Hi, I've got a customer for a new machine: a group of spraying contractors who treat small, steep plots that a tractor can't reach. They want an electric multirotor drone that sprays crops, 10 L in the tank and 25 kg at take-off, because above that their pilots need another licence. They'd take about 100 a year. From roughly 3 m up it should cover a 4 m strip at 20 km/h and put down 10 L a hectare. They want 9 minutes in the air on one set of batteries, emptying a full tank on the way, and no more than 3.6 kW in loaded hover. If one motor quits with the tank full, it has to come down under control.

It travels in a pickup bay 1.2 m square and 650 mm high, and one person must get it ready without tools. Expect touchdowns at 0.5 m/s on stubble, knocks from vine posts on anything that sticks out sideways, 35 °C summers, drifting chemicals and a hose-down every evening. It has to work with what they own: 6-cell lithium packs, two in series (44.4 V; their 10 Ah ones are 65 × 175 × 58 mm each), with QS8 anti-spark plugs, and a filling coupler for a DIN 61 neck (S60 x 6). Rate the tank's mounting for a 15 kg payload, as they may hang other kit there later.

On money, I'd like to build it for about €6,000 without batteries. We're a small machining and sheet-metal shop. Nobody here works in composites, and I can spend about €15,000 on tooling for the whole machine, so choose where that goes.

**Design reasoning**

## What the field asks for

- **Lift:** 25 kg is 245 N.
- **Spray:** 20 km/h × 4 m covers 0.133 ha a minute, so 10 L/ha needs 1.33 L/min.
- **Landing:** 25 kg at 0.5 m/s, on legs that may not dig in.
- **Transport:** 1.2 × 1.2 × 0.65 m, without tools.
- **Motor failure:** this sets the number of rotors.

## Eight rotors on four through-tubes

| Choice | Alternative at the brief's limits | Why it loses |
|---|---|---|
| Eight rotors | Six | With one dead, it balances only if the opposite rotor stops and four carry 61 N each. That rotor can't pull down, so one direction of control is lost |
| Tubes crossing like a # | Eight radial arms | Each arm's root moment must go into the plates |
| Arms that fold down | Fixed arms | 1.80 m over the propellers |
| | Plug-in arms | Eight motor connectors handled in wet chemicals |
| Aluminium tube | Carbon tube of the same size | Saves about 0.44 kg (5.3 m of 25 × 1), but costs more, and nobody here works in composites |

With one of eight rotors dead, the three others of its sense pull 43, 36 and 43 N. The four of the other sense pull 43, 43, 18 and 18 N. Lift, roll, pitch and yaw all balance, and full thrust is 58 N.

The rotors stand on a 1,400 mm circle, 536 mm apart. Propellers of 20 inches (508 mm) leave 28 mm between tips. The lengthwise tubes pass 32 mm under the crosswise ones, axis to axis. All four run outside the centre frame, which leaves its middle free for electronics.

With both ends at full thrust, a tube bends by 58 N × 552 mm = 32 N·m at its block. A 25 × 1 tube (435 mm³) then sees 74 MPa, against about 270 for 6061-T6.

## Motors, packs and minutes

| Rotor | Needs | Has |
|---|---|---|
| Loaded hover, 31 N | 0.83 N·m at 4,200 rpm | 0.9 rated |
| Full thrust, 58 N | 1.57 N·m at 5,800 rpm | 1.6 peak |

The drive is direct, and each shaft runs in two 696 bearings. After a motor failure the busiest rotors need about 1.2 N·m. That is above the rating, so the aircraft must land.

Ideal hover power is 1.94 kW over the eight discs. At 57 % overall efficiency that is 3.4 kW, or 77 A. At 15 kg the current falls to 36 A. Two 10 Ah packs give 8.5 Ah at 85 % discharge. Spraying for 6 minutes takes about 5.5 Ah, and the rest gives some 5 minutes more.

## A hinge that doesn't rattle

The side arms fold 342 mm from the middle, the end arms at 392. Lift on a side arm makes 58 N × 305 mm = 17.7 N·m at its hinge. If a pin carried this, its clearance would become play at the rotor. So the pivot lies under the tube, and lift shuts two faces above it. They press with about 490 N (17.7 N·m over 36 mm), before the arm's weight is taken off. The lock pin, 45 mm above the pivot, carries only the arm's weight, at rest and on landing. It is a ball lock pin, so no tool is needed.

Disc springs, nested in pairs, give the pivot 2.6 N·m of friction against 1.3 from a side arm's weight, so an arm is lowered and doesn't drop. Single ones would give 1.3, and a slack nut could then drop an arm on a hand. With the pairs, a nut slack by a quarter turn (0.2 of the springs' 0.44 mm) still leaves about 1.4, if the friction is as assumed; that is to be measured. The nut sits 1.4 mm deep in the fork, so that the 30 mm pivot screw reaches through it.

A folded side arm ends about 100 mm above the floor. The blades fold back along their arm. On an end arm their tips stop 21 mm short of the hinge, and with the arm down they hang about 30 mm below the root tube.

The motor lead runs inside the tubes and crosses the hinge without a plug. A fold draws 35 mm of it (a quarter turn at 22.5 mm) from a coiled loop in the root tube, and a spring pulls it back.

## Legs that bend at the skids

Each skid is a bowed 14 × 1 tube that stands on its end caps. It gives about 0.09 mm per newton on a cap, so 25 kg sinks it 5.5 mm. A 0.5 m/s touchdown with no lift left takes about 19 mm and 3.4 g, and less with the rotors still pulling. The lugs touch the floor after 25 mm, at 4.5 g.

The legs are flat 8 mm frames, splayed 15°, which sets the skids' caps 662 mm apart across the machine.

## Liquid and booms

The tank is wide and shallow, 156 mm deep with its neck at one side, and hangs between the legs. This keeps the machine 579 mm high. Four slotted hangers take up the moulding's scatter.

Two 0.85 L/min nozzles give 1.7 L/min at 2.2 bar. The pump reaches 3.5 bar, and a relief valve opens at 3.

Each boom swings 80° fore and aft on a friction pivot with a ball detent. Together these hold 1.3 N·m, so about 2.7 N at the tip moves it.

## Keeping chemicals off the electronics

The canopy has no air opening to the sky. Two fans draw air from between belly and tank, up a riser and through a filter, and it leaves by filtered slots underneath. If the filters pass 28 m³/h in all, 110 W warms it by 12 K. The pump and flow meter plug into sealed sockets. Silicone sealant, not in the model yet, is to fill the camera case's 0.3 mm gaps, round the lens and the range sensor.

## Where the tooling money goes

At 100 a year, only the large hollow shapes earn moulds: one for the tank and three simple forming moulds for the covers. Injection moulds for the nylon pieces would use up the budget, so those are printed.

| Pieces | Material | Process, and what it asks |
|---|---|---|
| Centre plates, webs, motor plates, backing strips | 6061, 1.5 and 2 mm | Laser cut; tabs and slots locate the webs |
| Arm and root tubes, booms | 6061 tube | Sawn, drilled |
| Hinge forks and tongues | 7075 | Milled, reamed |
| Blocks, clamps, brackets, lugs, hangers | 6061 | Milled as flat profiles |
| Legs | 7075, 8 mm | Milled; inner corners rounded for the cutter |
| Skids | 7075 tube | Bent at 400 mm radius |
| Posts, bushes, spinners, nozzle drops | 6061 | Turned |
| Battery tray, pump bracket | 5052 | Cut and bent |
| Tank | HDPE | Rotationally moulded; neck, spout and return boss turned and spin-welded |
| Canopy, belly tray, hood | ASA | Vacuum formed; drafted walls |
| Boom clevises and sockets, ducts, camera housing, hatch frame, tee collar, corner trims, lead guides | PA12 | Powder printed |
| Outlet | Acetal | Turned |
| Seals, pads, filters, edge trims | Foam, EPDM | Cut; the trims extruded through a small die |
| Window; power board; return springs | Polycarbonate; FR4; stainless wire | Cut; etched and soldered; coiled |

Motors, propellers, speed controllers, pump, valves, radios, hatch hinges and latches are bought.

## Building and servicing it

1. Board, webs with their speed controllers, posts and the side tubes' blocks go on the lower plate. The deck closes it.
2. The side tubes slide in; then come belly tray, pump bracket, hangers, end tubes and battery tray.
3. Tank, pump and legs follow.
4. Each arm is built on the bench, its lead is threaded through, and it is bonded and riveted to the root tube.
5. Booms, canopy, packs and hatch follow. Propellers go on last.

The strainer has its own tap, and its bowl unscrews with the hoses in place. Motor leads unplug at the rotor.

## Check against the brief

- **10 L:** estimated at 10.3 L; to be tested by filling.
- **25 kg:** missed with a full tank, by the estimate. It needs 15 kg dry. I estimate 15.2 kg, plus 0.5 for leads and hoses. If the scales agree, the fill drops to about 9.3 L, or carbon tubes win back 0.44 kg of the 0.7 that is over. Would 9.3 L a fill do, less whatever the propeller guards weigh and hose-proof motors may add? If not, carbon tubes, bought cut and drilled, must replace these, and another 0.26 kg has to be found, plus whatever those guards and motors add.
- **15 kg payload:** not shown yet for the mounting. Kit centred between the hangers puts 37 N on each standing, and 166 N at 4.5 g; the 1.5 mm plate rims that carry them are still to be worked out. It can't be flown: only about 10 kg remains within 25.
- **9 minutes:** estimated at 11 when spraying 1.7 L/min, and about 10 at the 1.33 asked; to be tested.
- **3.6 kW:** estimated at 3.4 in 20 °C air, and 3.5 at 35 °C, where the air is thinner. Propellers of 19 inches (483 mm) would miss it there: 3.5 × 508/483 = 3.7 kW. The larger ones need more torque, 1.57 N·m at full thrust against 1.6 peak, so power and motor heat are to be measured.
- **10 L/ha at 20 km/h:** flow met, 1.7 against 1.33 L/min. The full flow would put down 12.8 L/ha, so the pump is turned down, to about 1.35 bar. The 4 m strip is to be tested at that pressure.
- **Motor failure:** thrust suffices; control is to be tested.
- **Pickup bay:** met, about 1.04 × 0.90 × 0.58 m with the booms swung 70°. Side arms fold first, then booms, then end arms.
- **No tools:** met: pins, latches and plugs work by hand. One person's lift, 15.7 kg or 13 without packs, is to be tried. Loose blades need a foam holder on the road.
- **Touchdown:** met by calculation when it lands level on firm ground: 19 of 25 mm, and about 315 MPa in the skid tubes against about 500 for 7075-T6. One skid first is to be tested; under the whole weight it would need 31 mm, so its travel must be worked out. If the caps dig into stubble, they need wider feet. At 4.5 g the skid tube reaches about 420 MPa and the lugs touch, so a harder landing goes straight into lugs and legs.
- **Post strikes, 35 °C, drifting chemicals, hose-down:** to be tested. The booms swing aside, but the unguarded propellers reach 80 mm further out and meet a post first; guards must be added, and weighed. The foam filters may pass fine mist. The motors are vented, so they are bought with coated windings and sealed bearings, rated IPX5; plain ones have no rating against water. I reckon them at 257 g each, but they may weigh more, and 10 g on each takes 0.08 L off the fill.
- **Packs, plugs, filling neck:** met in size, voltage and thread. The 150 A cap asks 15C of a pack; do the buyer's give that?
- **€6,000 and tooling:** not costed; both must be before release. Aluminium tube, printed nylon and only four moulds and one small die serve them.

One more weak spot: full thrust on all eight rotors would draw 196 A through a 150 A fuse. If the fuse blows in flight, 25 kg falls, so the flight controller is set to cap the total at 150 A; that still lifts 1.56 times the weight, to be tested in gusts.

The model that follows still has the aluminium tubes and the weight that goes with them. I won't release it for building until the weight and the costs are settled.

design.py (build123d, millimetres) builds the pieces and their assembly, and ends with product, the parts list, where each made piece names the folder of its shop programs. Its other words: bodies: what moves as one, the first standing still; joins: how the copies of a body hold; joints: a tree, each at 0 in the pose drawn; stops: copies that meet at the end of a range; couples: gears, screws, belts and cables; followers: pushed along until they touch; springs: their two ends; cables: drawn only; order: each copy with the way it comes from, and how far; show: about six seconds of the product at work; carries: the load of its use; yearly: how many are made in a year; spec: the ratings, loads, sizes and flows of such a product; drives: what moves each axis; tools: tool points with their payload; balances: it walks, flies, swims or balances. Part 1 of 5:

FILE: design.py
"""Eight-rotor crop sprayer, 10 L, 25 kg at take-off. Four tubes cross like a #; the motors hang under their folding ends."""
import functools
import math

from build123d import *


# Layout. Heights of the hub's pieces count from the axis of the crosswise tubes.
HUB_Z = 465
MOTOR_CIRCLE = 1400
LONG = round(MOTOR_CIRCLE / 2 * math.cos(math.radians(22.5)))  # rotor from the middle, along its tube
SHORT = round(MOTOR_CIRCLE / 2 * math.sin(math.radians(22.5)))  # tube from the middle
STAGGER = 32  # the lengthwise tubes pass under the crosswise ones
SIDE_FOLD = 342  # hinges of the side arms, from the middle
END_FOLD = 392  # front and rear hinges lie further out, so that folded neighbours' blades pass
CHAMFER = 0.4  # lead-in of bores and spigots
CLEAR = {3: 3.4, 4: 4.5, 5: 5.5}  # clearance holes
PITCH = {3: 0.5, 4: 0.7, 5: 0.8}
CORE = {3: 2.5, 4: 3.3, 5: 4.2}  # tap drills

PLATE_T, PLATE_GAP = 1.5, 36
PLATE_HALF, PLATE_FLAT = 240, 108  # octagon
FLOOR = -STAGGER / 2 - PLATE_GAP / 2  # top of the lower plate
CEILING = FLOOR + PLATE_GAP
DECK, UNDER = CEILING + PLATE_T, FLOOR - PLATE_T
GRID = 95  # webs, root blocks and leg struts from the middle
BAY_X, BAY_HALF, BRIDGE_HALF = (119, 197), 85, 46  # windows between the webs
WINDOW_R = 8
WEB_HALF, TAB_W, TAB_AT, TAB_PLAY = 198, 16, (58, 160), 0.2
POST_D, POST_TAP = 8, 13
RIM_POST, HANGER_POST = (205, 35), 233  # out from the middle, and to each side; the tank hangers' second posts
CANOPY_POST = (111, 50)
BLOCK_T, BLOCK_RING, BLOCK_BOLTS = 8, 17, (208, 232)
BLOCK_EAR, PINCH_AT, SLIT = 8, 22, 1.5
DOWEL_D, DOWEL_HOLE = 3, 3.1  # dowels ISO 2338 clock the root tubes and the pods within 0.3 degrees

# Arms
TUBE_D, TUBE_WALL, TUBE_SEAT = 25, 1, 25.05
LEAD_D, LEAD_WAY, LEAD_HOLE, ROOT_LEAD_AT, POD_LEAD_AT = 6, 8, 12, 70, 15  # the motor leads in their sheath, and their ways
LEAD_BUSH_COLLAR, LINER_BORE, LINER_L, LINER_SUNK = 15, 10, 8, 0.5
GRIP_L, GRIP_SCREW_AT, GRIP_SEAT = 10, 3.2, 1  # the lead's clamp in the tongue, its grub screw, and the seat of the screw's tip
SLIDER_D, SLIDER_T, SLIDER_NECK, SLIDER_L = 22.2, 5, 8.4, 11  # the lead's collar in the root tube
RETURN_SPRING, RETURN_SPRING_SET = (16, 1, 7, 63), 49  # outside, wire, active coils, free length; 5 N as set, 18 N with the arm folded
LEAD_CLIP_AT = 231  # the leads' clips on the plates, from the middle
P_CLIP_D, P_CLIP_W, P_CLIP_T, P_CLIP_HOLE, P_CLIP_SCREW, P_CLIP_END = 6, 10, 1.2, 4.4, 11, 16  # nylon P-clip; its screw and its legs' end from the loop's axis
FLANGE_T, FLANGE_D, KNUCKLE_AT = 6, 38, 22.5
FORK_W, FORK_SLOT, TONGUE_W = 29.8, 12.2, 12
KNUCKLE_ROOM, TONGUE_SHOULDER = 6.2, 13.2  # the heel meets the slot's floor when the arm hangs plumb
STOP_LAND, FACE_RELIEF, LOCK_HOLE = 12, 0.3, 6.4  # the tongue's face stops only above this height, and the lock pin has room for 0.2 of excess there
SPIGOT_D, SPIGOT_L, SPIGOT_BORE, RIVET_AT, RIVET_HOLE = 22.8, 25, 19, 13, 3.1
PIN_D, PIN_HOLE, BUSH_D, BUSH_L = 6, 6.05, 8, 10  # for a shoulder screw ISO 7379 6 x 30, whose lock nut sets the disc springs
THRUST_D, THRUST_T, THRUST_PLAY, THRUST_HOLE = 12, 1, 0.3, 8.05  # friction washer and flanged bush on either side of the tongue
PIVOT_DISC, PIVOT_DISC_SET = (12.5, 6.2, 0.7, 1), 0.78  # disc spring DIN 2093 A12.5: outside, bore, thickness, free height; 660 N as set
PIVOT_PAIR = PIVOT_DISC[2] + PIVOT_DISC_SET  # height of two nested discs, 1320 N as set
PIVOT_RECESS = (13, 1.4)  # the pivot nut's seat in the fork: across, deep
LOCK_SHANK, LOCK_GRIP, LOCK_TIP, LOCK_HEAD, LOCK_HEAD_L = 5.96, 30, 7, 14, 10  # ball lock pin 6 x 30
LOCK_BALL, LOCK_OVER, LOCK_STROKE, LOCK_LEAD_IN = 2.2, 7, 0.55, 0.6
CLAMP_T, CLAMP_W, CLAMP_UP, CLAMP_DOWN, CLAMP_AT, CLAMP_BOLT = 12, 38, 15.5, 20, 29, 16
MOUNT_L, MOUNT_W, MOUNT_T = 74, 42, 2
PLUG_HEAD = 2
TUBE_END = LONG + CLAMP_AT + CLAMP_T / 2 - PLUG_HEAD

# Motor 4814, from its mounting face toward the propeller
MOTOR_D, MOTOR_H, MOTOR_CAN, MOTOR_PCD = 56, 39, (12, 30), 30
MOTOR_VENT, MOTOR_VENT_Z = (17, 5), 7.5
STATOR_D, STATOR_Z, STATOR_BORE, TEETH, MAGNETS = 48, (14, 28), 19, 12, 14
TOOTH_W, SLOT_OPEN, AIR_GAP, MAGNET_W, CAN_WALL = 4, 3, 0.3, 8, 2.3  # the can is the magnets' back iron
SHAFT_D, PILOT_D, BEARING_D, BEARING_W, BEARING_Z = 6, 4, 15, 5, (1, 24)  # bearings 696
PROP_D, PROP_HUB_D, PROP_HUB_T, PROP_BOLT = 508, 24, 10, 6
BLADE_PIVOT, BLADE_PIN, BLADE_EYE, BLADE_ROOT, BLADE_FOLD = 20, 4, (16, 5), 33, 90  # the blades fold
BLADE = [(BLADE_ROOT - 1, 13, 4.2, 0), (42, 23, 4.5, 14), (60, 37, 4, 21), (90, 44, 3.6, 17.5), (147, 41, 2.8, 12), (200, 33, 2, 9), (237, 22, 1.4, 7.5), (PROP_D / 2, 8, 0.8, 7)]  # radius, chord, thickness, angle
SPINNER_H, SPINNER_SEAT, SPINNER_TIP, SPINNER_SINK, SPINNER_PILOT = 11, 3, 1.5, 6, (4.1, 4)

# Landing gear. The leg's frame stands between the skid's ends: x outward, z up along the leg.
SKID_X, SKID_D, SKID_WALL, SKID_SEAT = 331, 14, 1, 14.2
SKID_FLAT, SKID_BEND, SKID_END, SKID_UP = 115, (400, 10), 110, 25  # half the straight middle, each bend's radius and angle, each end; so the middle stands clear of the floor
CAP_D, CAP_L, CAP_END = 22, 26, 8
SPLAY, LEG_T, LEG_TOP, LEG_FOOT = 15, 8, 421, SKID_UP + 12
STRUT_TOP_W, STRUT_FOOT_W = 21, 12  # a strut sways at 800 N, and carries 61 standing
FOOT_T, FOOT_RING, FOOT_FLAT, FOOT_TAB, FOOT_BOLTS, FOOT_H = 18, 10.5, 10, 8, (19, 33), 39
LEG_IN = 3
LEG_OUT = LEG_IN + LEG_T
LEG_BOLTS = (LEG_TOP - 11, LEG_TOP - 29)
BOOM_AT, BAR_W, BAR_LOBE, HOSE_WAY, HOSE_HOLE = 123, 15, (25, 88, 138), (12, 101), 10  # crossbar, its lobe under the clevis, and the hose's hole

# Booms. Their frame lies in the pivot: x along the boom, z along the bolt.
BOOM_RISE, BOOM_PIVOT, BOOM_SWING = 12.5, 36, 80
BOOM_D, BOOM_WALL, BOOM_FROM, BOOM_TO, BOOM_PIN_AT = 12, 2, 24, 488, 43
CLEVIS_H, CLEVIS_W, CLEVIS_BOLT, EYE_R, EYE_T = 28, 40, 13, 12, 14
SLEEVE_D, SLEEVE_TO = 19, 54
GUIDE_D, GUIDE_BORE, GUIDE_FROM, GUIDE_Z = 11, 7.6, 40, -16  # the hose's eye under the socket
FRICTION_D, FRICTION_H, EYE_PLAY, PRESSER = 22, 0.3, 0.4, (10, 5.1, 8)  # the eye's raised faces, its play, and the sleeve that presses on it
CLEVIS_RIB = (6, 14, 17)  # under the clevis: width, depth, length
CLEVIS_INSERT, DETENT_INSERT = (5.6, 8.1), (9.6, 12.7)  # heat-set inserts M4 and M8: hole, length
DETENT_M, DETENT_L, DETENT_BALL, DETENT_STROKE, DETENT_SET = 8, 16, 4.5, 1.5, 0.2  # ball plunger; set: pressed in so far in its notch
BOOM_DISC, BOOM_DISC_SET = (10, 5.2, 0.5, 0.75), 0.56  # disc spring DIN 2093 A10, 325 N as set
DROP_AT, DROP_D, DROP_TOP, DROP_PORT, DROP_NECK, STEM_D, STEM_END, STEM_THREAD = 403, 23, 18, -19, (-25, -34), 10, -48, (8, 1, 15.7)
NOZZLE_TOP, NOZZLE_PORT, NOZZLE_GASKET = -55, 12, 4  # the gasket is squeezed 0.7; a quarter turn either way aims the fan and leaves 0.45 to 0.95
DROP_BORE, DROP_FLAT, DROP_SPOT = 4, 10, 14
NOZZLE_D, NOZZLE_L, VALVE_AT, NOZZLE_CAP_D = 22, 60, 38, 29

# Tank
TANK_WALL, TANK_FLAT, TANK_BOLT_Z = 2.5, 216, -115
TANK_HALF_Y, NECK_BEND = 156, (-72, 32, 70)  # oval, so that 10 L fill it to the neck; the neck's bend: height, radius, angle
TANK_APEX, SPOUT_D, SPOUT_PITCH, SPOUT_END = -216, 30, 2, -233
SPOUT_HOLE, SPOUT_BORE, SPOUT_FLANGE, SPOUT_RELIEF = 24, 20, 2, 3
TANK_ROWS = [(39, TANK_APEX, 12), (228, -136, 30), (215, -70, 22), (0, -60, 0)]  # radius, height, rounding
NECK_Y, NECK_D, NECK_PITCH, NECK_TOP, NECK_BORE = 166, 60, 6, 73, 47  # filler neck DIN 61
NECK_HOLE, NECK_COLLAR = 67, 76  # in canopy and belly tray: room for twice the 1.7 by which the moulded neck may stray
NECK_SEAM, NECK_SEAT, FILLER_L = 44, NECK_D - 2 * TANK_WALL, 22
TANK_INSERT, INSERT_PROUD = (10, 12), 0.5  # blind M5 inserts, moulded in: across flats, length
RETURN_Z, RETURN_PAD, RETURN_HOLE = -53, (22, 33), 14  # the relief valve's hose enters the neck over the liquid, on a moulded pad: across, and out from the neck's axis
RETURN_BOSS, RETURN_THREAD, RETURN_BORE = (19, 10), (9.73, 0.907, 8), 8.8  # across, length; G1/8 and its core
ELBOW_AXIS, ELBOW_REACH, RETURN_CLIP = 14, 21, (-42, -140)  # push-in elbow G1/8; x and z of the hose's clip on the pump bracket
BRACKET_T, BRACKET_R, BRACKET_TOE = 2, 2, 6
HANGER_W, HANGER_BAR, HANGER_ROOT, HANGER_TOE = 12, 5, 7, 4
HANGER_SLIDE, HANGER_EYE = 2.5, 6.6  # slots give the tank's span 5 either way, wide eyes the inserts' pitch 1.6; the moulding holds 1 %: 4.3 and 0.7
OUTLET_D, OUTLET_TOP, OUTLET_FLOOR, OUTLET_END, OUTLET_PORT = 36, -218.5, -234.6, -248, 14
COLLAR_SEAT, COLLAR_H, COLLAR_BOLT, COLLAR_EAR = 28, 9, 18, 5  # the tee's collar on the outlet
TEE_D, TEE_Y, TEE_Z, TEE_BOLT_Z = 12, 25, -252, -243
PUMP_WALL_Y, PUMP_Z, PUMP_BOLTS, PUMP_BRACKET_W = 234, -92, (30, 31), 90
PUMP_FOOT, PUMP_PAD, PUMP_PAD_SHUT, PUMP_SLEEVE_D, PUMP_FLANGE = 3, 3, 2.5, 6, (12, 1)  # rubber mounts on flanged sleeves
RAIL_Z, RAIL_W, UNIT_BOLT = -158, 18, 14  # the pump bracket's foot rail
METER_X, RELIEF_X, STRAINER_X = -64, -2, 100  # on that rail

# Covers
SKIN, HOOD_SKIN, BELLY_SKIN = 1.25, 1.2, 1.2  # after forming
SHELL_X, SHELL_Y, SHELL_R, RIM, SHOULDER, LEAN = 286, 300, 12, -12, 19, 9
TRAY_T, STANDOFF_L = 1.5, 40
ROOF = DECK + TRAY_T + STANDOFF_L + SKIN
ROOF_X, ROOF_Y = 140, 130
OPENING = (208, 190, 6)  # under the hatch
NOTCH_R, NOTCH_UP = 15, 2.5  # 5 over the crosswise tubes, which rise 2.6 here at full thrust
NOTCH_SEAL_TOP, NOTCH_SEAL_SQUEEZE, NOTCH_SEAL_WIPE = 18.5, 1.2, 0.6  # against the belly tray's flange, and on the canopy's wall
WINDOW_AT, WINDOW = 214, [(82, -47), (123, 8), (92, 47)]  # on the front slope: across, uphill
SCOOP_AT, SCOOP, SCOOP_DEPTH, SCOOP_RAMP, SCOOP_TAIL = 195, [(92, -36), (122, 2), (88, 36)], 3, 8, 24  # shut fields; their long lower ramps fall 6 degrees, and drain them
PANE_T, WINDOW_SEAL_T = 1.5, 1
TRIM_H, TRIM_WALL, SEAM = 11, 1.2, RIM - 1.5  # the belly tray's flange lies 4.8 over the lengthwise tubes, which rise 3 here at full thrust, and 1 under the crosswise ones, which sag 0.2
BELLY_X, BELLY_Y, BELLY_R, BELLY_DRAFT, BELLY_EDGE = 251, 299, 14, 3, 8
BELLY = UNDER - BELLY_SKIN
TRAY_BUSH, TRAY_BUSH_FLANGE, TRAY_HOLE, TRAY_WASHER, TRAY_WASHER_SHUT = 10, (15, 1), 11, 1, 0.8  # the belly tray hangs on bushes and rubber washers
BUSH_UNDER = BELLY - TRAY_WASHER_SHUT - TRAY_BUSH_FLANGE[1]
FAN_AT, FAN, FAN_T, FAN_BORE, FAN_BOLT = 195, 60, 15, 57, 25
RISER_X, RISER_LIP, RISER_PLAY = (122, 160), 3, 0.8  # the air inlets, which look down at the tank
DUCT_WALL, DUCT_TOP, DUCT_END, DUCT_SILL, DUCT_BOSS = 1.3, 30, 18, 4, (9, 7)  # heights over the deck
FILTER_H, FILTER_T, FILTER_SHUT = 34, 5, 3.5
VENT_AT, VENT_SLOT, VENT_ROWS, VENT_PAD = (59, 158), (60, 4), (-12, -4, 4, 12), (38, 72)  # air outlets in the front and rear bays
BLOCK_SLOT, BELLY_LEAD_HOLE, BELLY_LEAD_Z = 9, 9, -30.8
COVER, COVER_X, COVER_Z, COVER_TAPE = (126, 12, 1), -172, -22, 0.3  # taped on the belly tray's front wall
TAPE = 0.2  # bond line of the corner trims
GLANDS, GLAND_D, GLAND_FLAT = [(-78, 254), (-78, 276)], 12, 5.2  # sealed sockets of pump and flow meter; a flat keeps each from turning
RADAR_AT, RADAR_BOLT = (-190, 205), 22
SEAL_T, SEAL_SHUT, SEAL_W = 5, 3.4, 5  # soft foam, about 110 N in all
SILL = ROOF + SEAL_SHUT
HATCH_X, HATCH_Y, HATCH_R, HATCH_BAND, HATCH_RIM = 128, 112, 8, 10, 11
HOOD_X, HOOD_Y, HOOD_TOP_X, HOOD_TOP_Y, HOOD_TOP = 124, 108, 96, 85, 114
HINGE_X, HINGE_W, HINGE_T, HINGE_K, HINGE_LEAF, HINGE_BOLT = (-98, 0, 98), 22, 2, 5, 10.5, 6
HINGE_Y, HINGE_Z = -HATCH_Y - HINGE_K / 2, ROOF + HINGE_K / 2
LATCH_X, LATCH_Y, LATCH_H, LATCH_BOLT, LATCH_ARM, LATCH_LUG = 62, HINGE_BOLT - HINGE_Y, 7.5, 8, 25, (14, 28)
STRIP = (216, 15, 1.5)  # under the roof, behind the hinges and behind the latches
STOP_AT, STOP_D, STOP_STROKE = (-128, 238), 16, 2  # stop button on the rear slope
NOSE_Z, NOSE_W, NOSE_UP, NOSE_DOWN, NOSE_PAD, NOSE_BACK, NOSE_DEPTH, NOSE_BOLT = -23, 56, 34, 19, 3, 2, 22, 22
NOSE_FOOT, NOSE_GASKET, NOSE_GASKET_SHUT = (-6, 5.3), 1, 0.8
LENS_Z, LENS_D, RANGER_Z, RANGER = 17, 22, -5.5, (28, 15)

# Electrics
BOARD, BOARD_R, BOARD_T, BOARD_BOLT, BOARD_Z = 120, 4, 2, 53, UNDER + 6
SOCKET_AT, SIGNAL_AT = 24, 40  # each side of an edge's middle
SOCKET_PIN_AT, SOCKET_PITCH = BOARD / 2 - 15.4, 7.2  # XT60PW
INLET_X, INLET_BOLT, POLE = 82, 21, 7.5  # QS8 panel sockets
FUSE, FUSE_LID, FUSE_BOLT, FUSE_EAR, LINK_Z = (54, 20, 19), (46, 14), 16, 3, -10.5  # holder of the main fuse, in the link between the packs
TERMINAL_X, TERMINAL, TERMINAL_PINS, TERMINAL_HOLE = 39, (13, 9), (2.54, 2.54, 5, 5), 1.5  # press-fit M5 terminals, under the battery tray's windows
LUG_T, LUG_L, LUG_D = 1.5, 22, 7
PILOT_PLUG, PUMP_PLUG, METER_PLUG, PUMP_FUSE = (0, -52), (-6, 55), (-6, 47), (9, 50)
ESC, ESC_AT, ESC_BOLT = (66, 14, 28), 152, 24
PACK, PACK_X, MAT_T = (65, 175, 58), 33, 2
STRAP_Y, STRAP_W, STRAP_T, TRAY_LIP = 52, 20, 1.5, 12
PILOT_Y, PILOT, PAD_T = -156, (46, 80, 17), 5  # flight controller
GNSS_AT, LAMP_Y = 180, -220  # the compasses stand at the deck's front corners, 200 from the battery's leads
RADIO_X, RADIO_Y, RADIO_BOLT, WHIP_D, WHIP_L = (135, 200, -150), 268, 15, 8, 80  # on the belly tray's floor, their antennas under it

UP, DOWN = (Align.CENTER, Align.CENTER, Align.MIN), (Align.CENTER, Align.CENTER, Align.MAX)
SIDES, HEADINGS = (1, -1), (0, 90, 180, 270)
CUT = Mode.SUBTRACT


def tan(degrees):
    return math.tan(math.radians(degrees))


def four(x, y):
    return [(x, y), (-x, y), (-x, -y), (x, -y)]


def round_the_hub(points):
    """Each point at every heading."""
    return [p for x, y in points for p in ((x, y), (-y, x), (-x, -y), (y, -x))]


def outline(corners, plane=Plane.XY):
    """A sketch through corners (u, v) or (u, v, radius)."""
    with BuildSketch(plane) as sketch:
        turn = sum(a[0] * b[1] - a[1] * b[0] for a, b in zip(corners, corners[1:] + corners[:1]))
        Polygon(*[c[:2] for c in corners[::1 if turn > 0 else -1]], align=None)
        for u, v, radius in (c for c in corners if len(c) > 2 and c[2]):
            fillet(sketch.vertices().sort_by_distance((u, v, 0))[0], radius)
    return sketch.sketch


def turned(corners):
    """Revolves a section of (radius, z) corners into the part being built."""
    revolve(outline(corners, Plane.XZ), Axis.Z)


def rod(d, at, along, length, mode=Mode.ADD):
    with Locations(Plane(at, z_dir=along)):
        Cylinder(d / 2, length, align=UP, mode=mode)


def hole(d, at, along, depth):
    rod(d, at, along, depth, CUT)


def tapped(m, at, along, depth):
    """A blind thread, and its core hole three pitches deeper."""
    hole(m, at, along, depth)
    hole(CORE[m], at, along, depth + 3 * PITCH[m])


def brick(x, y, z, mode=Mode.ADD):
    """A box between two values on each axis."""
    with Locations((sum(x) / 2, sum(y) / 2, sum(z) / 2)):
        Box(abs(x[1] - x[0]), abs(y[1] - y[0]), abs(z[1] - z[0]), mode=mode)


def circles(part, d):
    return part.edges().filter_by(GeomType.CIRCLE).filter_by(lambda e: abs(e.radius - d / 2) < 1e-3)


def facing(at, along):
    """The place of a screw whose head bears at a point and whose shank points along a way."""
    return Plane(at, z_dir=-Vector(along)).location


# ---------------------------------------------------------------- covers and tank

SHOULDER_IN = (SHOULDER - RIM) * tan(LEAN)
FRONT_SLOPE = math.degrees(math.atan((ROOF - SHOULDER) / (SHELL_Y - SHOULDER_IN - ROOF_Y)))
SIDE_SLOPE = math.degrees(math.atan((ROOF - SHOULDER) / (SHELL_X - SHOULDER_IN - ROOF_X)))
WINDOW_PLACE = Pos(0, -WINDOW_AT, ROOF - (WINDOW_AT - ROOF_Y) * tan(FRONT_SLOPE)) * Rot(FRONT_SLOPE, 0, 0)
COLLAR_PLACE, STOP_PLACE = (Pos(x, y, ROOF - (y - ROOF_Y) * tan(FRONT_SLOPE)) * Rot(-FRONT_SLOPE, 0, 0) for x, y in ((0, NECK_Y), STOP_AT))
SCOOP_PLACES = [Rot(0, 0, a) * Pos(0, -SCOOP_AT, ROOF - (SCOOP_AT - ROOF_X) * tan(SIDE_SLOPE)) * Rot(SIDE_SLOPE, 0, 0) for a in (90, 270)]
NOSE_PLACE, COVER_PLACE = (Pos(x, -BELLY_Y + (SEAM - z) * tan(BELLY_DRAFT), z) * Rot(BELLY_DRAFT, 0, 0) for x, z in ((0, NOSE_Z), (COVER_X, COVER_Z)))
HOOD_Z = SILL + HATCH_BAND


def level(z, x, y, r):
    """A rounded rectangle of half sizes x and y at a height."""
    with BuildSketch(Plane.XY.offset(z)) as sketch:
        RectangleRounded(2 * x, 2 * y, r)
    return sketch.sketch


def hexagon(half, grow=0.0, plane=Plane.XY, radius=5):
    with BuildSketch(plane) as sketch:
        Polygon(*half, *[(-u, v) for u, v in half[::-1]], align=None)
        if grow:
            offset(amount=grow, kind=Kind.INTERSECTION)
        if radius:
            fillet(sketch.vertices(), radius)
    return sketch.sketch


def dimple(half, depth, ramp, place, sunk, tail=0):
    """A shallow recess with ramps all round, under a face that lies sunk below place. Its lower ramp is longer by tail."""
    (u, v), (next_u, next_v), reach = *half[:2], tail * (depth + 1) / depth
    mouth = [(u - reach * (next_u - u) / (next_v - v), v - reach), *half[1:]]
    with BuildPart() as recess:
        loft([hexagon(corners, grow, Plane(place).offset(z - sunk), 0) for corners, grow, z in ((mouth, ramp / depth, 1), (half, -ramp, -depth))], ruled=True)
    return recess.part


@functools.cache
def canopy_body(inset, bottom):
    """The canopy's outside, or what lies inset within it, down to bottom."""
    wall = lambda z: (z - RIM) * tan(LEAN) + inset
    with BuildPart() as body:
        shoulder = SHOULDER - 0.9 * inset
        loft([level(z, SHELL_X - wall(z), SHELL_Y - wall(z), SHELL_R - inset) for z in (bottom, shoulder)] + [level(ROOF - inset, ROOF_X, ROOF_Y, SHELL_R)], ruled=True)
        fillet(body.edges().filter_by_position(Axis.Z, shoulder - 0.01, shoulder + 0.01), 9 - inset)
        fillet(body.edges().group_by(Axis.Z)[-1], 20)
        add([dimple(SCOOP, SCOOP_DEPTH, SCOOP_RAMP, place, inset, SCOOP_TAIL) for place in SCOOP_PLACES], mode=CUT)
    return body.part


def window_opening():
    """The opening under the pane, seen from above."""
    squash = math.cos(math.radians(FRONT_SLOPE))
    return hexagon([(u, v * squash - WINDOW_AT) for u, v in WINDOW], -11, Plane.XY.offset(SHOULDER))


def slots(places, size, z):
    """Slots along y."""
    with BuildSketch(Plane.XY.offset(z)) as sketch:
        with Locations(places):
            SlotOverall(*size, rotation=90)
    return sketch.sketch


LATCH_BOLTS = [s * LATCH_X + t * LATCH_BOLT for s in SIDES for t in SIDES]
CANOPY_HOLES = [(CLEAR[4], four(*CANOPY_POST)), (CLEAR[3], [(x, -LATCH_Y) for x in HINGE_X] + [(x, LATCH_Y) for x in LATCH_BOLTS])]
SLOPE_HOLES = [(NECK_HOLE, (0, NECK_Y)), (STOP_D + 0.6, STOP_AT)]


def make_canopy():
    with BuildPart() as canopy:
        add(canopy_body(0, RIM))
        add(canopy_body(SKIN, RIM - 1), mode=CUT)
        extrude(level(SHOULDER, OPENING[0] / 2, OPENING[1] / 2, OPENING[2]), ROOF, mode=CUT)
        extrude(window_opening(), ROOF, mode=CUT)
        for d, (x, y) in SLOPE_HOLES:
            hole(d, (x, y, SHOULDER), (0, 0, 1), ROOF)
        for d, places in CANOPY_HOLES:
            for x, y in places:
                hole(d, (x, y, SHOULDER), (0, 0, 1), ROOF)
        with BuildSketch(Plane.YZ):  # notches for the crosswise tubes
            with Locations((SHORT, RIM), (-SHORT, RIM)):
                SlotCenterToCenter(2 * (NOTCH_UP - RIM), 2 * NOTCH_R, rotation=90)
        extrude(amount=SHELL_X + 1, both=True, mode=CUT)
    return canopy.part


@functools.cache
def belly_body(inset, top):
    wall = lambda z: (SEAM - z) * tan(BELLY_DRAFT) + inset
    with BuildPart() as body:
        loft([level(z, BELLY_X - wall(z), BELLY_Y - wall(z), BELLY_R - wall(z)) for z in (BELLY + inset, top)], ruled=True)
        fillet(body.edges().group_by(Axis.Z)[0], BELLY_EDGE - inset)
    return body.part


def block_slots():
    """The root blocks and leg brackets pass the belly tray here."""
    with BuildSketch(Plane.XY.offset(BELLY - 1)) as sketch:
        with Locations(four(SHELL_X, GRID)):
            RectangleRounded(2 * (SHELL_X - BLOCK_BOLTS[0] + 10), BLOCK_SLOT, 3.5)
    return sketch.sketch


def gland_holes():
    with BuildSketch(Plane.XY.offset(BELLY - 1)) as sketch:
        with Locations(GLANDS):
            Circle(GLAND_D / 2 + 0.1)
        with Locations([(x + GLAND_FLAT + 0.1, y) for x, y in GLANDS]):
            Rectangle(GLAND_D, GLAND_D, align=(Align.MIN, Align.CENTER), mode=CUT)
        fillet(sketch.vertices().filter_by_position(Axis.X, GLANDS[0][0], 0), 2)
    return sketch.sketch


def riser_holes(z):
    """The fan ducts' risers pass the deck and the belly tray here."""
    with BuildSketch(Plane.XY.offset(z)) as sketch:
        with Locations([(s * sum(RISER_X) / 2, 0) for s in SIDES]):
            RectangleRounded(RISER_X[1] - RISER_X[0] + 2 * RISER_PLAY, FAN + 2 * RISER_PLAY, 2)
    return sketch.sketch


def belly_flange(z):
    """It reaches out to the canopy's side trims, and shuts the bay against spray."""
    return level(z, SHELL_X + 1, BELLY_Y, SHELL_R + 1)


HANGER_POSTS = four(*RIM_POST) + four(HANGER_POST, RIM_POST[1])
POSTS = four(*CANOPY_POST) + four(*RIM_POST[::-1]) + HANGER_POSTS
RADAR_SCREWS = [(RADAR_AT[0] + s * RADAR_BOLT, RADAR_AT[1]) for s in SIDES]
RADIO_SCREWS = [(x + s * RADIO_BOLT, RADIO_Y) for x in RADIO_X for s in SIDES]
VENT_SLOTS = [p for x in VENT_ROWS for p in four(VENT_AT[0] + x, VENT_AT[1])]
DRAINS = [(0, 0)] + [(s * (BAY_X[1] - 15), 0) for s in SIDES] + four(ESC_AT - 20, ESC_AT - 20)
SIDE_CLIP_SCREWS, END_CLIP_SCREWS = four(ROOT_LEAD_AT - P_CLIP_SCREW, LEAD_CLIP_AT), four(LEAD_CLIP_AT, ROOT_LEAD_AT - P_CLIP_SCREW)
BELLY_HOLES = [(TRAY_HOLE, POSTS), (10, [p for r in BLOCK_BOLTS for p in four(GRID, r)] + END_CLIP_SCREWS), (4, [RADAR_AT]),
               (WHIP_D + 0.4, [(x, RADIO_Y) for x in RADIO_X]), (CLEAR[3], RADAR_SCREWS + RADIO_SCREWS + DRAINS)]
NOSE_HOLES = [(CLEAR[3], NOSE_BOLT), (CLEAR[3], -NOSE_BOLT), (8, 0)]


def make_belly_tray():
    with BuildPart() as tray:
        add(belly_body(0, SEAM))
        extrude(level(SEAM, SHELL_X + 10, BELLY_Y + 10, SHELL_R), -BELLY_SKIN)
        fillet(tray.faces().filter_by(Plane.XY).sort_by(Axis.Z)[1].inner_wires()[0].edges(), 1.5)
        extrude(belly_flange(SEAM), BELLY, mode=Mode.INTERSECT)
        add(belly_body(BELLY_SKIN, SEAM + 1), mode=CUT)
        extrude(block_slots(), -BELLY, mode=CUT)
        extrude(slots(VENT_SLOTS, VENT_SLOT, BELLY - 1), 4, mode=CUT)
        extrude(gland_holes(), 4, mode=CUT)
        extrude(riser_holes(BELLY - 1), 4, mode=CUT)
        for d, places in BELLY_HOLES + [(NECK_HOLE, [(0, NECK_Y)])]:
            for x, y in places:
                hole(d, (x, y, BELLY - 1), (0, 0, 1), 4)
        for x, y in four(BELLY_X + 1, ROOT_LEAD_AT):  # leads of the front and rear motors
            hole(BELLY_LEAD_HOLE, (x, y, BELLY_LEAD_Z), (-x, 0, 0), BELLY_EDGE + 4)
        with Locations(NOSE_PLACE):
            for d, x in NOSE_HOLES:
                hole(d, (x, -1, 0), (0, 1, 0), 4)
    return tray.part


def tray_bush_section():
    r, flange, under = TRAY_BUSH / 2, TRAY_BUSH_FLANGE[0] / 2, BUSH_UNDER - UNDER
    top = under + TRAY_BUSH_FLANGE[1]
    return [(CLEAR[4] / 2, 0), (r - CHAMFER, 0), (r, -CHAMFER), (r, top), (flange, top), (flange, under), (CLEAR[4] / 2, under)]


def make_tray_bush():
    """Seats on the lower plate, z = 0, through the belly tray: the posts' screws clamp only metal, 2 kN with 37 MPa."""
    with BuildPart() as bush:
        turned(tray_bush_section())
    return bush.part


def make_tray_washer():
    """On the bush's flange. It holds the belly tray to the plate with 1.2 MPa, and lets it grow in the sun."""
    return ring(TRAY_BUSH_FLANGE[0], TRAY_BUSH, TRAY_WASHER)


def pad(x, y, thickness, radius):
    with BuildPart() as part:
        extrude(level(0, x / 2, y / 2, radius), thickness)
    return part.part


def make_belly_cover():
    return pad(*COVER, 2)


def make_vent_filter():
    return pad(*VENT_PAD, FILTER_T, 4)


def make_inlet_filter():
    """Open-cell foam. It stands pinched in the fan duct's slot, drips back into the riser, and is pulled out by its top edge."""
    return pad(FAN - 2 * DUCT_WALL, FILTER_H, FILTER_T, 1)


FAN_SCREWS = [(FAN_BOLT, FAN_BOLT), (-FAN_BOLT, -FAN_BOLT)]
FILTER_X = RISER_X[1] - FAN_AT - DUCT_WALL  # the near side of the filter's slot, from the fan's axis


def make_fan_duct():
    """A trap that stands on the deck, over the fan. Air comes in under the belly, climbs 47 in the riser, passes the filter and a sill, and only then turns down."""
    (back, front), half, wall = (x - FAN_AT for x in RISER_X), FAN / 2, DUCT_WALL
    mouth, inside, grille = BELLY - RISER_LIP - DECK, half - wall, FILTER_X + FILTER_SHUT
    section = lambda inset, bottom: outline([(back + inset, bottom), (front - inset, bottom), (front - inset, inset), (half - inset, inset), (half - inset, DUCT_END - inset, 4 - inset),
                                             (-half, DUCT_TOP - inset), (back + inset, DUCT_TOP - inset, 16 - inset)], Plane.XZ)
    with BuildPart() as duct:
        extrude(section(0, mouth), half, both=True)
        chamfer(duct.edges().group_by(Axis.Z)[0], CHAMFER)
        extrude(section(wall, mouth - 1), inside, both=True, mode=CUT)
        brick((grille, grille + wall), (-inside, inside), (0, DUCT_TOP))
        with BuildSketch(Plane.YZ.offset(grille)):  # three windows behind the filter
            with Locations((0, (DUCT_SILL + DUCT_TOP - wall) / 2)), GridLocations(18, 0, 3, 1):
                Rectangle(16.5, DUCT_TOP - wall - DUCT_SILL)
        extrude(amount=wall, mode=CUT)
        for s in SIDES:  # ribs before it
            brick((FILTER_X - wall, FILTER_X), (s * inside, s * (inside - 2.5)), (0, DUCT_TOP))
        brick((FILTER_X, grille), (-inside, inside), (wall, DUCT_TOP), CUT)
        hole(FAN_BORE - 1, (0, 0, 0), (0, 0, 1), wall)
        for x, y in FAN_SCREWS:
            rod(DUCT_BOSS[0], (x, y, 0), (0, 0, 1), DUCT_BOSS[1])
            hole(4, (x, y, 0), (0, 0, 1), DUCT_BOSS[1])  # for M3 inserts
    return duct.part


NOTCH_SEAL_PLACE = Pos(SHELL_X - SKIN + NOTCH_SEAL_WIPE + RIM * tan(LEAN), 0, 0) * Rot(0, -LEAN, 0) * Rot(0, 0, 180) * Plane.YZ.location  # inside the canopy's wall


def make_notch_seal():
    """Round a crosswise tube, and moves with it. It stands on the belly tray's flange, wipes the canopy's wall and shuts the notch from inside."""
    half, foot = NOTCH_R + 3, SEAM - NOTCH_SEAL_SQUEEZE
    with BuildPart() as seal:
        with BuildSketch():
            add(outline([(-half, foot), (half, foot), (half, NOTCH_SEAL_TOP, 16), (-half, NOTCH_SEAL_TOP, 16)]))
            Circle(TUBE_D / 2 - 0.3, mode=CUT)
        extrude(amount=SEAL_T)
    return seal.part


def make_backing_strip():
    with BuildPart() as strip:
        with BuildSketch():
            RectangleRounded(*STRIP[:2], 3)
            with Locations([(x, 0) for x in (*HINGE_X, *LATCH_BOLTS)]):
                Circle(CLEAR[3] / 2, mode=CUT)
        extrude(amount=STRIP[2])
    return strip.part


HOOD_LEAN_X = math.degrees(math.atan((HOOD_X - HOOD_TOP_X) / (HOOD_TOP - HOOD_Z)))
HOOD_LEAN_Y = math.degrees(math.atan((HOOD_Y - HOOD_TOP_Y) / (HOOD_TOP - HOOD_Z)))
PANEL_PLACE = Pos(0, -(HOOD_Y + HOOD_TOP_Y) / 2, (HOOD_Z + HOOD_TOP) / 2) * Rot(90 - HOOD_LEAN_Y, 0, 0)
PANEL, PANEL_DEPTH, PANEL_RAMP = [(110, -24), (90, 23)], 1.5, 5  # sunk field in the hood's front


def hood_level(z, inset):
    x, y = ((z - HOOD_Z) * tan(lean) + inset / math.cos(math.radians(lean)) for lean in (HOOD_LEAN_X, HOOD_LEAN_Y))
    return level(z, HOOD_X - x, HOOD_Y - y, HATCH_R - inset)


@functools.cache
def hood_body(inset, bottom):
    with BuildPart() as body:
        loft([hood_level(z, inset) for z in (bottom, HOOD_TOP - inset)], ruled=True)
        fillet(body.edges().group_by(Axis.Z)[-1], 5 - inset)
        add(dimple(PANEL, PANEL_DEPTH, PANEL_RAMP, PANEL_PLACE, inset), mode=CUT)
    return body.part


def make_hood():
    with BuildPart() as hood:
        add(hood_body(0, HOOD_Z + 0.15))  # stands on its glue line
        add(hood_body(HOOD_SKIN, HOOD_Z - 1), mode=CUT)
    return hood.part


def make_hatch_frame():
    with BuildPart() as frame:
        extrude(level(SILL, HATCH_X, HATCH_Y, HATCH_R), HATCH_BAND)
        chamfer(frame.edges().group_by(Axis.Z)[-1], 1)
        loft([hood_level(z, HOOD_SKIN + 0.2) for z in (HOOD_Z, HOOD_Z + 4)], ruled=True)  # the hood is bonded over this lip
        extrude(level(SILL, HATCH_X - HATCH_RIM, HATCH_Y - HATCH_RIM, 4), 2 * HATCH_BAND, mode=CUT)
        top, end = ROOF + LATCH_H, LATCH_Y + 7
        lug = [(HATCH_Y - 1, SILL), (HATCH_Y + 1, SILL), (HATCH_Y + 2, ROOF), (end, ROOF), (end, top - 2), (end - 5, top), (HATCH_Y - 1, top)]
        for x in (LATCH_X + LATCH_LUG[0], -LATCH_X - LATCH_LUG[1]):  # the latches ride up their ramps, and their feet stop on the roof
            extrude(outline(lug, Plane.YZ.offset(x)), LATCH_LUG[1] - LATCH_LUG[0])
        for x in HINGE_X:
            hole(4, (x, -HATCH_Y, HINGE_Z + HINGE_BOLT), (0, 1, 0), 8)  # for M3 inserts
    return frame.part


def make_hatch_seal():
    with BuildPart() as seal:
        extrude(level(0, HATCH_X - 1, HATCH_Y - 1, HATCH_R), SEAL_T)
        extrude(level(0, HATCH_X - 1 - SEAL_W, HATCH_Y - 1 - SEAL_W, HATCH_R - SEAL_W), SEAL_T, mode=CUT)
    return seal.part


def make_window_seal():
    with BuildPart() as seal:
        extrude(hexagon(WINDOW, radius=2), WINDOW_SEAL_T)
        extrude(hexagon(WINDOW, -10), WINDOW_SEAL_T, mode=CUT)
    return seal.part


def make_window():
    with BuildPart() as pane:
        extrude(hexagon(WINDOW, -6), PANE_T)
    return pane.part


def make_neck_collar():
    """On the canopy's slope, which stretches it over the upright neck."""
    return ring(NECK_COLLAR, NECK_D, 2)


def make_belly_collar():
    """On the belly tray's floor, and stretched over the neck."""
    return ring(NECK_COLLAR, NECK_D - 1.4, 2)


TRIM_OUT, TRIM_GRIP = SKIN / 2 + TRIM_WALL, SKIN / 2 - 0.1
TRIM_SECTION = [(-TRIM_OUT, 0), (TRIM_OUT, 0), (TRIM_OUT, TRIM_H), (TRIM_GRIP, TRIM_H), (TRIM_GRIP, RIM - SEAM), (-TRIM_GRIP, RIM - SEAM), (-TRIM_GRIP, TRIM_H), (-TRIM_OUT, TRIM_H)]
END_TRIM_L, SIDE_TRIM_L = 2 * (SHELL_X - SHELL_R), 2 * (SHORT - NOTCH_R - 2.5)


def edge_trim(length):
    """Rubber U over the canopy's cut edge; at front and rear it lies on the belly tray's rim."""
    with BuildPart() as trim:
        extrude(outline(TRIM_SECTION, Plane.YZ), length / 2, both=True)
    return trim.part


def make_end_trim():
    return edge_trim(END_TRIM_L)


def make_side_trim():
    return edge_trim(SIDE_TRIM_L)


def make_corner_trim():
    """Carries the trim round the canopy's corner, from which x and y count."""
    def skirt(inset, bottom, top):
        wall = lambda z: (z - RIM) * tan(LEAN) + inset
        return [Pos(-SHELL_X, -SHELL_Y) * level(z, SHELL_X - wall(z), SHELL_Y - wall(z), SHELL_R - inset) for z in (bottom, top)]
    with BuildPart() as trim:
        loft(skirt(-TRIM_WALL - TAPE, SEAM, SEAM + TRIM_H))
        loft(skirt(SKIN + TRIM_WALL, SEAM, SEAM + TRIM_H), mode=CUT)
        loft(skirt(-TAPE, RIM - TAPE, SEAM + TRIM_H), mode=CUT)
        brick((0.2 - SHELL_R, 2), (0.2 - SHELL_R, 2), (SEAM, 0), Mode.INTERSECT)
    return trim.part


NOSE_REAR = -NOSE_PAD - NOSE_BACK
NOSE_FRONT = NOSE_REAR - NOSE_DEPTH
CAMERA_W, CAMERA_Y = 26, (NOSE_FRONT + 2.5, NOSE_FRONT + 12.5)
RANGER_BODY = (32, 18)


def make_camera_housing():
    with BuildPart() as housing:
        brick((-NOSE_W / 2, NOSE_W / 2), (NOSE_FRONT, NOSE_REAR), (-NOSE_DOWN, NOSE_UP))
        fillet(housing.edges().filter_by(Axis.Y), 2.5)
        chamfer(housing.faces().sort_by(Axis.Y)[0].edges(), 1)
        with BuildSketch(Plane.XZ.offset(-NOSE_REAR)):  # pockets
            with Locations((0, LENS_Z)):
                Rectangle(CAMERA_W + 0.6, CAMERA_W + 0.6)
            with Locations((0, RANGER_Z)):
                Rectangle(RANGER_BODY[0] + 0.6, RANGER_BODY[1] + 0.6)
            with Locations((20.5, 19), (-20.5, 19)):
                Rectangle(10, 25)
        extrude(amount=NOSE_DEPTH - 2.5, mode=CUT)
        with BuildSketch(Plane.XZ):
            with Locations((0, LENS_Z)):
                Circle(LENS_D / 2 + 0.3)
            with Locations((0, RANGER_Z)):
                RectangleRounded(RANGER[0] + 0.6, RANGER[1] + 0.6, 5.3)
        extrude(amount=-NOSE_FRONT, mode=CUT)
        for s in SIDES:
            hole(4, (s * NOSE_BOLT, NOSE_REAR, 0), (0, -1, 0), 8)  # for M3 inserts
    return housing.part


def make_camera_back():
    with BuildPart() as back:
        brick((-NOSE_W / 2, NOSE_W / 2), (NOSE_REAR, -NOSE_PAD), (-NOSE_DOWN, NOSE_UP))
        fillet(back.edges().filter_by(Axis.Y), 2.5)
        brick((-NOSE_W / 2, NOSE_W / 2), (-NOSE_PAD, -NOSE_GASKET_SHUT), NOSE_FOOT)  # pad on the belly tray's wall
        for s in SIDES:  # pegs that press the camera home
            rod(5, (s * 9, NOSE_REAR, LENS_Z), (0, -1, 0), NOSE_REAR - CAMERA_Y[1])
        for d, x in NOSE_HOLES:
            hole(d, (x, 0, 0), (0, -1, 0), -NOSE_REAR)
    return back.part


def make_camera_gasket():
    with BuildPart() as gasket:
        with BuildSketch():
            with Locations((0, sum(NOSE_FOOT) / 2)):
                RectangleRounded(NOSE_W, NOSE_FOOT[1] - NOSE_FOOT[0], 1)
            for d, x in NOSE_HOLES:
                with Locations((x, 0)):
                    Circle(d / 2, mode=CUT)
        extrude(amount=NOSE_GASKET)
    return gasket.part


TANK_BOLTS = four(TANK_FLAT, RIM_POST[1])
TANK_INSERTS = [Rot(0, 0, h) * Plane((TANK_FLAT + INSERT_PROUD, s * RIM_POST[1], TANK_BOLT_Z), x_dir=(0, 1, 0), z_dir=(1, 0, 0)).location for h in (0, 180) for s in SIDES]


@functools.cache
def tank_body(inset):
    """The tank's outside, or its room."""
    bend_z, bend_r, bend = NECK_BEND
    with BuildPart() as body:
        with BuildSketch(Plane.XZ):
            add(outline(TANK_ROWS + [(-r, z, round_) for r, z, round_ in TANK_ROWS[-2::-1]]))
            if inset:
                offset(amount=-inset)
            split(bisect_by=Plane.YZ)
        revolve(axis=Axis.Z, revolution_arc=360)
        scale(by=(1, (TANK_HALF_Y - inset) / body.part.bounding_box().max.X, 1))
        with BuildLine(Plane.YZ) as neck:
            upright = Line((NECK_Y, NECK_SEAM - inset), (NECK_Y, bend_z))
            knee = JernArc(upright @ 1, upright % 1, bend_r, -bend)
            Line(knee @ 1, knee @ 1 + (knee % 1) * bend_r)
        with BuildSketch(Plane((0, NECK_Y, NECK_SEAM - inset))):
            Circle(NECK_D / 2 - inset)
        sweep(path=neck.wire())
        fillet(body.edges(Select.NEW), 3 + inset)
        with BuildPart(Plane((0, NECK_Y, RETURN_Z), z_dir=(-1, 0, 0))):  # pad for the return boss
            face, out = RETURN_PAD[0] / 2 - inset, RETURN_PAD[1] - inset
            with Locations((0, 0, out)):
                Cone(face + 3, face, 10, align=DOWN)
        brick((inset - TANK_FLAT, TANK_FLAT - inset), (-300, 300), (-300, 300), Mode.INTERSECT)  # flats for the hangers
        for x, y in TANK_BOLTS:  # the wall closes round each insert
            with BuildPart(mode=CUT):
                with BuildSketch(Plane((x, y, TANK_BOLT_Z), x_dir=(0, 1, 0), z_dir=(-x, 0, 0))):
                    RegularPolygon(TANK_INSERT[0] / 2, 6, major_radius=False)
                extrude(amount=TANK_INSERT[1] - INSERT_PROUD)
                if inset:
                    offset(amount=inset)
    return body.part


def make_tank():
    with BuildPart() as tank:
        add(tank_body(0))
        add(tank_body(TANK_WALL), mode=CUT)
        hole(NECK_SEAT, (0, NECK_Y, NECK_SEAM), (0, 0, -1), TANK_WALL)
        hole(SPOUT_HOLE, (0, 0, TANK_APEX), (0, 0, 1), 2 * TANK_WALL)
        hole(RETURN_HOLE, (-RETURN_PAD[1], NECK_Y, RETURN_Z), (1, 0, 0), 2 * TANK_WALL)
    return tank.part


def filler_neck_section():
    r, pilot, bore = NECK_D / 2, NECK_SEAT / 2 - 0.1, NECK_BORE / 2
    return [(bore, NECK_TOP), (r - 2, NECK_TOP), (r, NECK_TOP - 2), (r, NECK_SEAM), (pilot, NECK_SEAM), (pilot, NECK_SEAM - 3), (pilot - 1, NECK_SEAM - 4), (bore, NECK_SEAM - 4)]


def make_filler_neck():
    """Spin-welded on the tank; its thread is S60 x 6."""
    with BuildPart() as neck:
        turned(filler_neck_section())
    return neck.part


def spout_section():
    r, pilot, flange, under = SPOUT_D / 2, SPOUT_HOLE / 2 - 0.1, OUTLET_D / 2, TANK_APEX - SPOUT_FLANGE
    return [(SPOUT_BORE / 2, SPOUT_END), (r - 1.3, SPOUT_END), (r, SPOUT_END + 1.3), (r, under - SPOUT_RELIEF), (r - 1.3, under - SPOUT_RELIEF), (r - 1.3, under), (flange, under),
            (flange, TANK_APEX), (pilot, TANK_APEX), (pilot, TANK_APEX + TANK_WALL - CHAMFER), (pilot - CHAMFER, TANK_APEX + TANK_WALL), (SPOUT_BORE / 2, TANK_APEX + TANK_WALL)]


def make_spout():
    """Spin-welded in the tank's apex; its thread is M30 x 2."""
    with BuildPart() as spout:
        turned(spout_section())
    return spout.part

def return_boss_section():
    (d, length), pilot, bore = RETURN_BOSS, RETURN_HOLE / 2 - 0.1, RETURN_BORE / 2
    return [(bore, length), (d / 2 - CHAMFER, length), (d / 2, length - CHAMFER), (d / 2, 0), (pilot, 0), (pilot, CHAMFER - TANK_WALL), (pilot - CHAMFER, -TANK_WALL), (bore, -TANK_WALL)]


def make_return_boss():
    """Spin-welded on the neck's pad. The return hose's elbow screws into its G1/8, and seals on its face."""
    with BuildPart() as boss:
        turned(return_boss_section())
        hole(RETURN_THREAD[0], (0, 0, RETURN_BOSS[1]), (0, 0, -1), RETURN_THREAD[2])
    return boss.part


# ---------------------------------------------------------------- centre frame

BLOCK_HOLES = round_the_hub([(r, s * GRID) for r in BLOCK_BOLTS for s in SIDES])
TABS = [s * t for t in TAB_AT for s in SIDES]
STANDOFF_HOLE = 4.2  # self-clinching standoffs M3
GNSS_D, GNSS_BOLT, LAMP_BOLT = 50, 17, 15
GNSS_PLACES = [(s * GNSS_AT, -GNSS_AT) for s in SIDES]
UNIT_SCREWS = [(x, y + s * GNSS_BOLT) for x, y in GNSS_PLACES for s in SIDES] + [(s * LAMP_BOLT, LAMP_Y) for s in SIDES]


def window(x0, x1, y0, y1):
    return outline([(x0, y0, WINDOW_R), (x1, y0, WINDOW_R), (x1, y1, WINDOW_R), (x0, y1, WINDOW_R)])


def centre_plate(windows, holes, seats=()):
    """The octagon that both plates share, with its corner windows, bolt holes and slots for the webs' tabs."""
    near, far = GRID + 10, PLATE_HALF + PLATE_FLAT - GRID - 24
    with BuildPart() as plate:
        with BuildSketch():
            add(outline([(x, y, 6) for x, y in sorted(four(PLATE_HALF, PLATE_FLAT) + four(PLATE_FLAT, PLATE_HALF), key=lambda p: math.atan2(*p))]))
            with PolarLocations(0, 4):
                add(outline([(near, near, 6), (far, near, 6), (near, far, 6)]), mode=CUT)
                with Locations([(t, GRID) for t in TABS]):
                    Rectangle(TAB_W + TAB_PLAY, PLATE_T + TAB_PLAY, mode=CUT)
            for seat in seats:
                with Locations(seat):
                    Circle(GNSS_D / 2)
            add(windows, mode=CUT)
            for d, places in holes + [(CLEAR[4], POSTS + BLOCK_HOLES), (NECK_COLLAR + 2, [(0, NECK_Y)])]:
                with Locations(places):
                    Circle(d / 2, mode=CUT)
        extrude(amount=PLATE_T)
    return plate.part


def make_lower_plate():
    bays = [window(*BAY_X, -BAY_HALF, BAY_HALF).rotate(Axis.Z, a) for a in HEADINGS]
    middle = [window(-36, 36, -36, 36)] + [window(56, BAY_HALF, -50, 50).rotate(Axis.Z, a) for a in HEADINGS]
    return centre_plate(bays + middle, [(STANDOFF_HOLE, four(BOARD_BOLT, BOARD_BOLT)), (CLEAR[4], END_CLIP_SCREWS)])


def make_upper_plate():
    bays = [window(BAY_X[0], PLATE_HALF - 16, *sorted((s * BRIDGE_HALF, s * BAY_HALF))).rotate(Axis.Z, a) for a in (0, 180, 270) for s in SIDES]
    return centre_plate(bays + [window(-BAY_HALF, BAY_HALF, *BAY_X), window(-INLET_X - 8, INLET_X + 8, -BAY_HALF, BAY_HALF), riser_holes(0)],
                        [(CLEAR[3], UNIT_SCREWS + [(s * (FAN_AT + x), s * y) for x, y in FAN_SCREWS for s in SIDES]), (CLEAR[4], SIDE_CLIP_SCREWS), (FAN_BORE, [(s * FAN_AT, 0) for s in SIDES])], GNSS_PLACES)


def make_web():
    """Four alike: two stand with their halving slots up, two with them down."""
    with BuildPart() as web:
        with BuildSketch():
            Rectangle(2 * WEB_HALF, PLATE_GAP)
            with Locations([(t, 0) for t in TABS]):
                Rectangle(TAB_W, PLATE_GAP + 2 * PLATE_T - 0.4)
            with Locations([(s * GRID, PLATE_GAP / 2) for s in SIDES]):
                Rectangle(PLATE_T + TAB_PLAY, PLATE_GAP + TAB_PLAY, mode=CUT)
            RectangleRounded(96, 24, 6, mode=CUT)  # way for the leads
            with Locations([(s * x, 0) for s in SIDES for x in (70, ESC_AT)]):
                Circle(11, mode=CUT)
            with Locations([(s * ESC_AT + t * ESC_BOLT, 0) for s in SIDES for t in SIDES]):
                Circle(CLEAR[3] / 2, mode=CUT)
        extrude(amount=PLATE_T)
    return web.part


def make_post():
    with BuildPart() as post:
        Cylinder(POST_D / 2, PLATE_GAP, align=UP)
        chamfer(post.edges().filter_by(GeomType.CIRCLE), CHAMFER)
        hole(CORE[4], (0, 0, 0), (0, 0, 1), PLATE_GAP)
        hole(4, (0, 0, 0), (0, 0, 1), POST_TAP)
        hole(4, (0, 0, PLATE_GAP), (0, 0, -1), POST_TAP)
    return post.part


BLOCK_BASE = FLOOR + STAGGER  # the block's two faces between the plates, from the tube's axis
BLOCK_CROWN = BLOCK_BASE + PLATE_GAP
BLOCK_BACK, BLOCK_EAR_TOP, PINCH_TAP = BLOCK_BOLTS[0] - 7 - SHORT, PINCH_AT + 5, 10
BLOCK_WINDOW = (sum(BLOCK_BOLTS) / 2 - SHORT, BLOCK_BASE + PLATE_GAP / 2, 27, 15)  # x, y, length, width
BLOCK_EYE = (-23.5, 15, 14)


def root_block_outline():
    with BuildSketch() as sketch:
        add(outline([(BLOCK_BACK, BLOCK_BASE, 1), (-22, BLOCK_BASE, 5), (-13, -10.5), (BLOCK_EAR, 0), (BLOCK_EAR, BLOCK_EAR_TOP, 1), (-13, BLOCK_EAR_TOP, 6), (-26, BLOCK_CROWN, 3), (BLOCK_BACK, BLOCK_CROWN, 1)]))
        Circle(BLOCK_RING)
        fillet(sketch.vertices().sort_by_distance((BLOCK_EAR, BLOCK_RING, 0))[0], 3.5)
    return sketch.sketch


def make_root_block():
    """Holds a root tube between the plates; x points outward. The same block, upside down, holds the crosswise tubes."""
    with BuildPart() as block:
        extrude(root_block_outline(), BLOCK_T / 2, both=True)
        Cylinder(TUBE_SEAT / 2, BLOCK_T, mode=CUT)
        chamfer(circles(block, TUBE_SEAT), CHAMFER)
        with BuildSketch():
            with Locations(BLOCK_WINDOW[:2]):
                SlotOverall(*BLOCK_WINDOW[2:], rotation=90)
            with Locations(BLOCK_EYE[:2]):
                Circle(BLOCK_EYE[2] / 2)
        extrude(amount=BLOCK_T, both=True, mode=CUT)
        brick((-SLIT / 2, SLIT / 2), (0, BLOCK_CROWN), (-BLOCK_T, BLOCK_T), CUT)
        hole(CLEAR[4], (0, PINCH_AT, 0), (1, 0, 0), BLOCK_EAR)
        tapped(4, (0, PINCH_AT, 0), (-1, 0, 0), PINCH_TAP)
        hole(DOWEL_D, (0, 0, 0), (1, 0, 0), BLOCK_RING)
        for r in BLOCK_BOLTS:
            hole(CLEAR[4], (r - SHORT, BLOCK_BASE, 0), (0, 1, 0), PLATE_GAP)
    return block.part


TRAY_X, TRAY_Y, TRAY_WING = 118, PACK[1] / 2 + 2, 62
INLET = (16, 31)  # body of a QS8 socket
FUSE_STUDS = [(0, s * FUSE_BOLT - POLE) for s in SIDES]


def cooling_grid():
    """Air slots under the packs; through them the board's terminals are bolted and both fuses changed."""
    with BuildSketch() as grid:
        with Locations(four(48, 60) + four(16, 57)):
            RectangleRounded(24, 32, 5)
        with Locations(four(TERMINAL_X + 7, POLE + 12)):
            RectangleRounded(28, 34, 5)
        with Locations((0, -POLE)):
            RectangleRounded(FUSE_LID[0] + 1, FUSE_LID[1] + 1, 2)
    return grid.sketch


def make_battery_mat():
    with BuildPart() as mat:
        with BuildSketch():
            RectangleRounded(2 * PACK_X + PACK[0] - 2, PACK[1] - 4, 4)
            add(cooling_grid(), mode=CUT)
        extrude(amount=MAT_T)
    return mat.part


def tray_holes():
    with BuildSketch() as holes:
        with Locations(four(*CANOPY_POST)):
            Circle(CLEAR[4] / 2)
        with Locations(four(INLET_X, INLET_BOLT)):
            Circle(CLEAR[3] / 2)
        with Locations(FUSE_STUDS):
            Circle(1.5)  # self-clinching studs M3
        with Locations((INLET_X, 0), (-INLET_X, 0)):
            RectangleRounded(INLET[0] - 2, INLET[1] - 2, 2)
        with Locations(four(PACK_X + PACK[0] / 2 + 1, STRAP_Y)):
            RectangleRounded(4, STRAP_W + 2, 1.9)
        add(cooling_grid())
    return holes.sketch


def tray_outline(end):
    """The battery tray seen from above, as far as end."""
    quarter = [(TRAY_X, TRAY_WING, 4), (INLET_X - 4, TRAY_Y - 8, 4), (INLET_X - 4, end)]
    half = quarter + [(-c[0], *c[1:]) for c in quarter[::-1]]
    return outline(half + [(-c[0], -c[1], *c[2:]) for c in half])


def bent_strip(corners, plane, t, r):
    """The section of a bent sheet. Its corners are those of the outer face, which runs anticlockwise, with square bends."""
    steps = [(Vector(*b) - Vector(*a)).normalized() for a, b in zip(corners, corners[1:])]
    inward = [Vector(-s.Y, s.X) * t for s in steps]
    shifts = [inward[0], *(a + b for a, b in zip(inward, inward[1:])), inward[-1]]
    bend = lambda k: 0 < k < len(corners) - 1
    return outline([(*c, (r + t) * bend(k)) for k, c in enumerate(corners)] + [(c[0] + s.X, c[1] + s.Y, r * bend(k)) for k, (c, s) in enumerate(zip(corners, shifts))][::-1], plane)


def make_battery_tray():
    end = TRAY_Y + TRAY_T
    with BuildPart() as tray:
        extrude(bent_strip([(-end, TRAY_LIP), (-end, 0), (end, 0), (end, TRAY_LIP)], Plane.YZ, TRAY_T, TRAY_T), TRAY_X, both=True)
        extrude(tray_outline(end + 1), TRAY_LIP, mode=Mode.INTERSECT)
        extrude(tray_holes(), TRAY_T, mode=CUT)
    return tray.part


# ---------------------------------------------------------------- arms

KNUCKLE_END = KNUCKLE_AT + FLANGE_T


def root_tube_holes(fold):
    """Diameter, place and side of each. The hub lies toward -y; the large holes are where the tube is not bent."""
    return [(d, s * x, side) for d, x, side in ((LEAD_HOLE, ROOT_LEAD_AT, (0, -1, 0)), (RIVET_HOLE, fold - FLANGE_T - RIVET_AT, (0, 0, 1))) for s in SIDES] + [(DOWEL_HOLE, GRID, (0, 1, 0))]


def arm_tube_holes(fold):
    return [(RIVET_HOLE, fold + FLANGE_T + RIVET_AT, (0, 0, 1)), (DOWEL_HOLE, LONG - CLAMP_AT, (0, 0, -1)), (LEAD_HOLE, LONG - POD_LEAD_AT, (0, 0, -1))]


def tube(d, wall, start, end):
    rod(d, (start, 0, 0), (1, 0, 0), end - start)
    hole(d - 2 * wall, (start, 0, 0), (1, 0, 0), end - start)
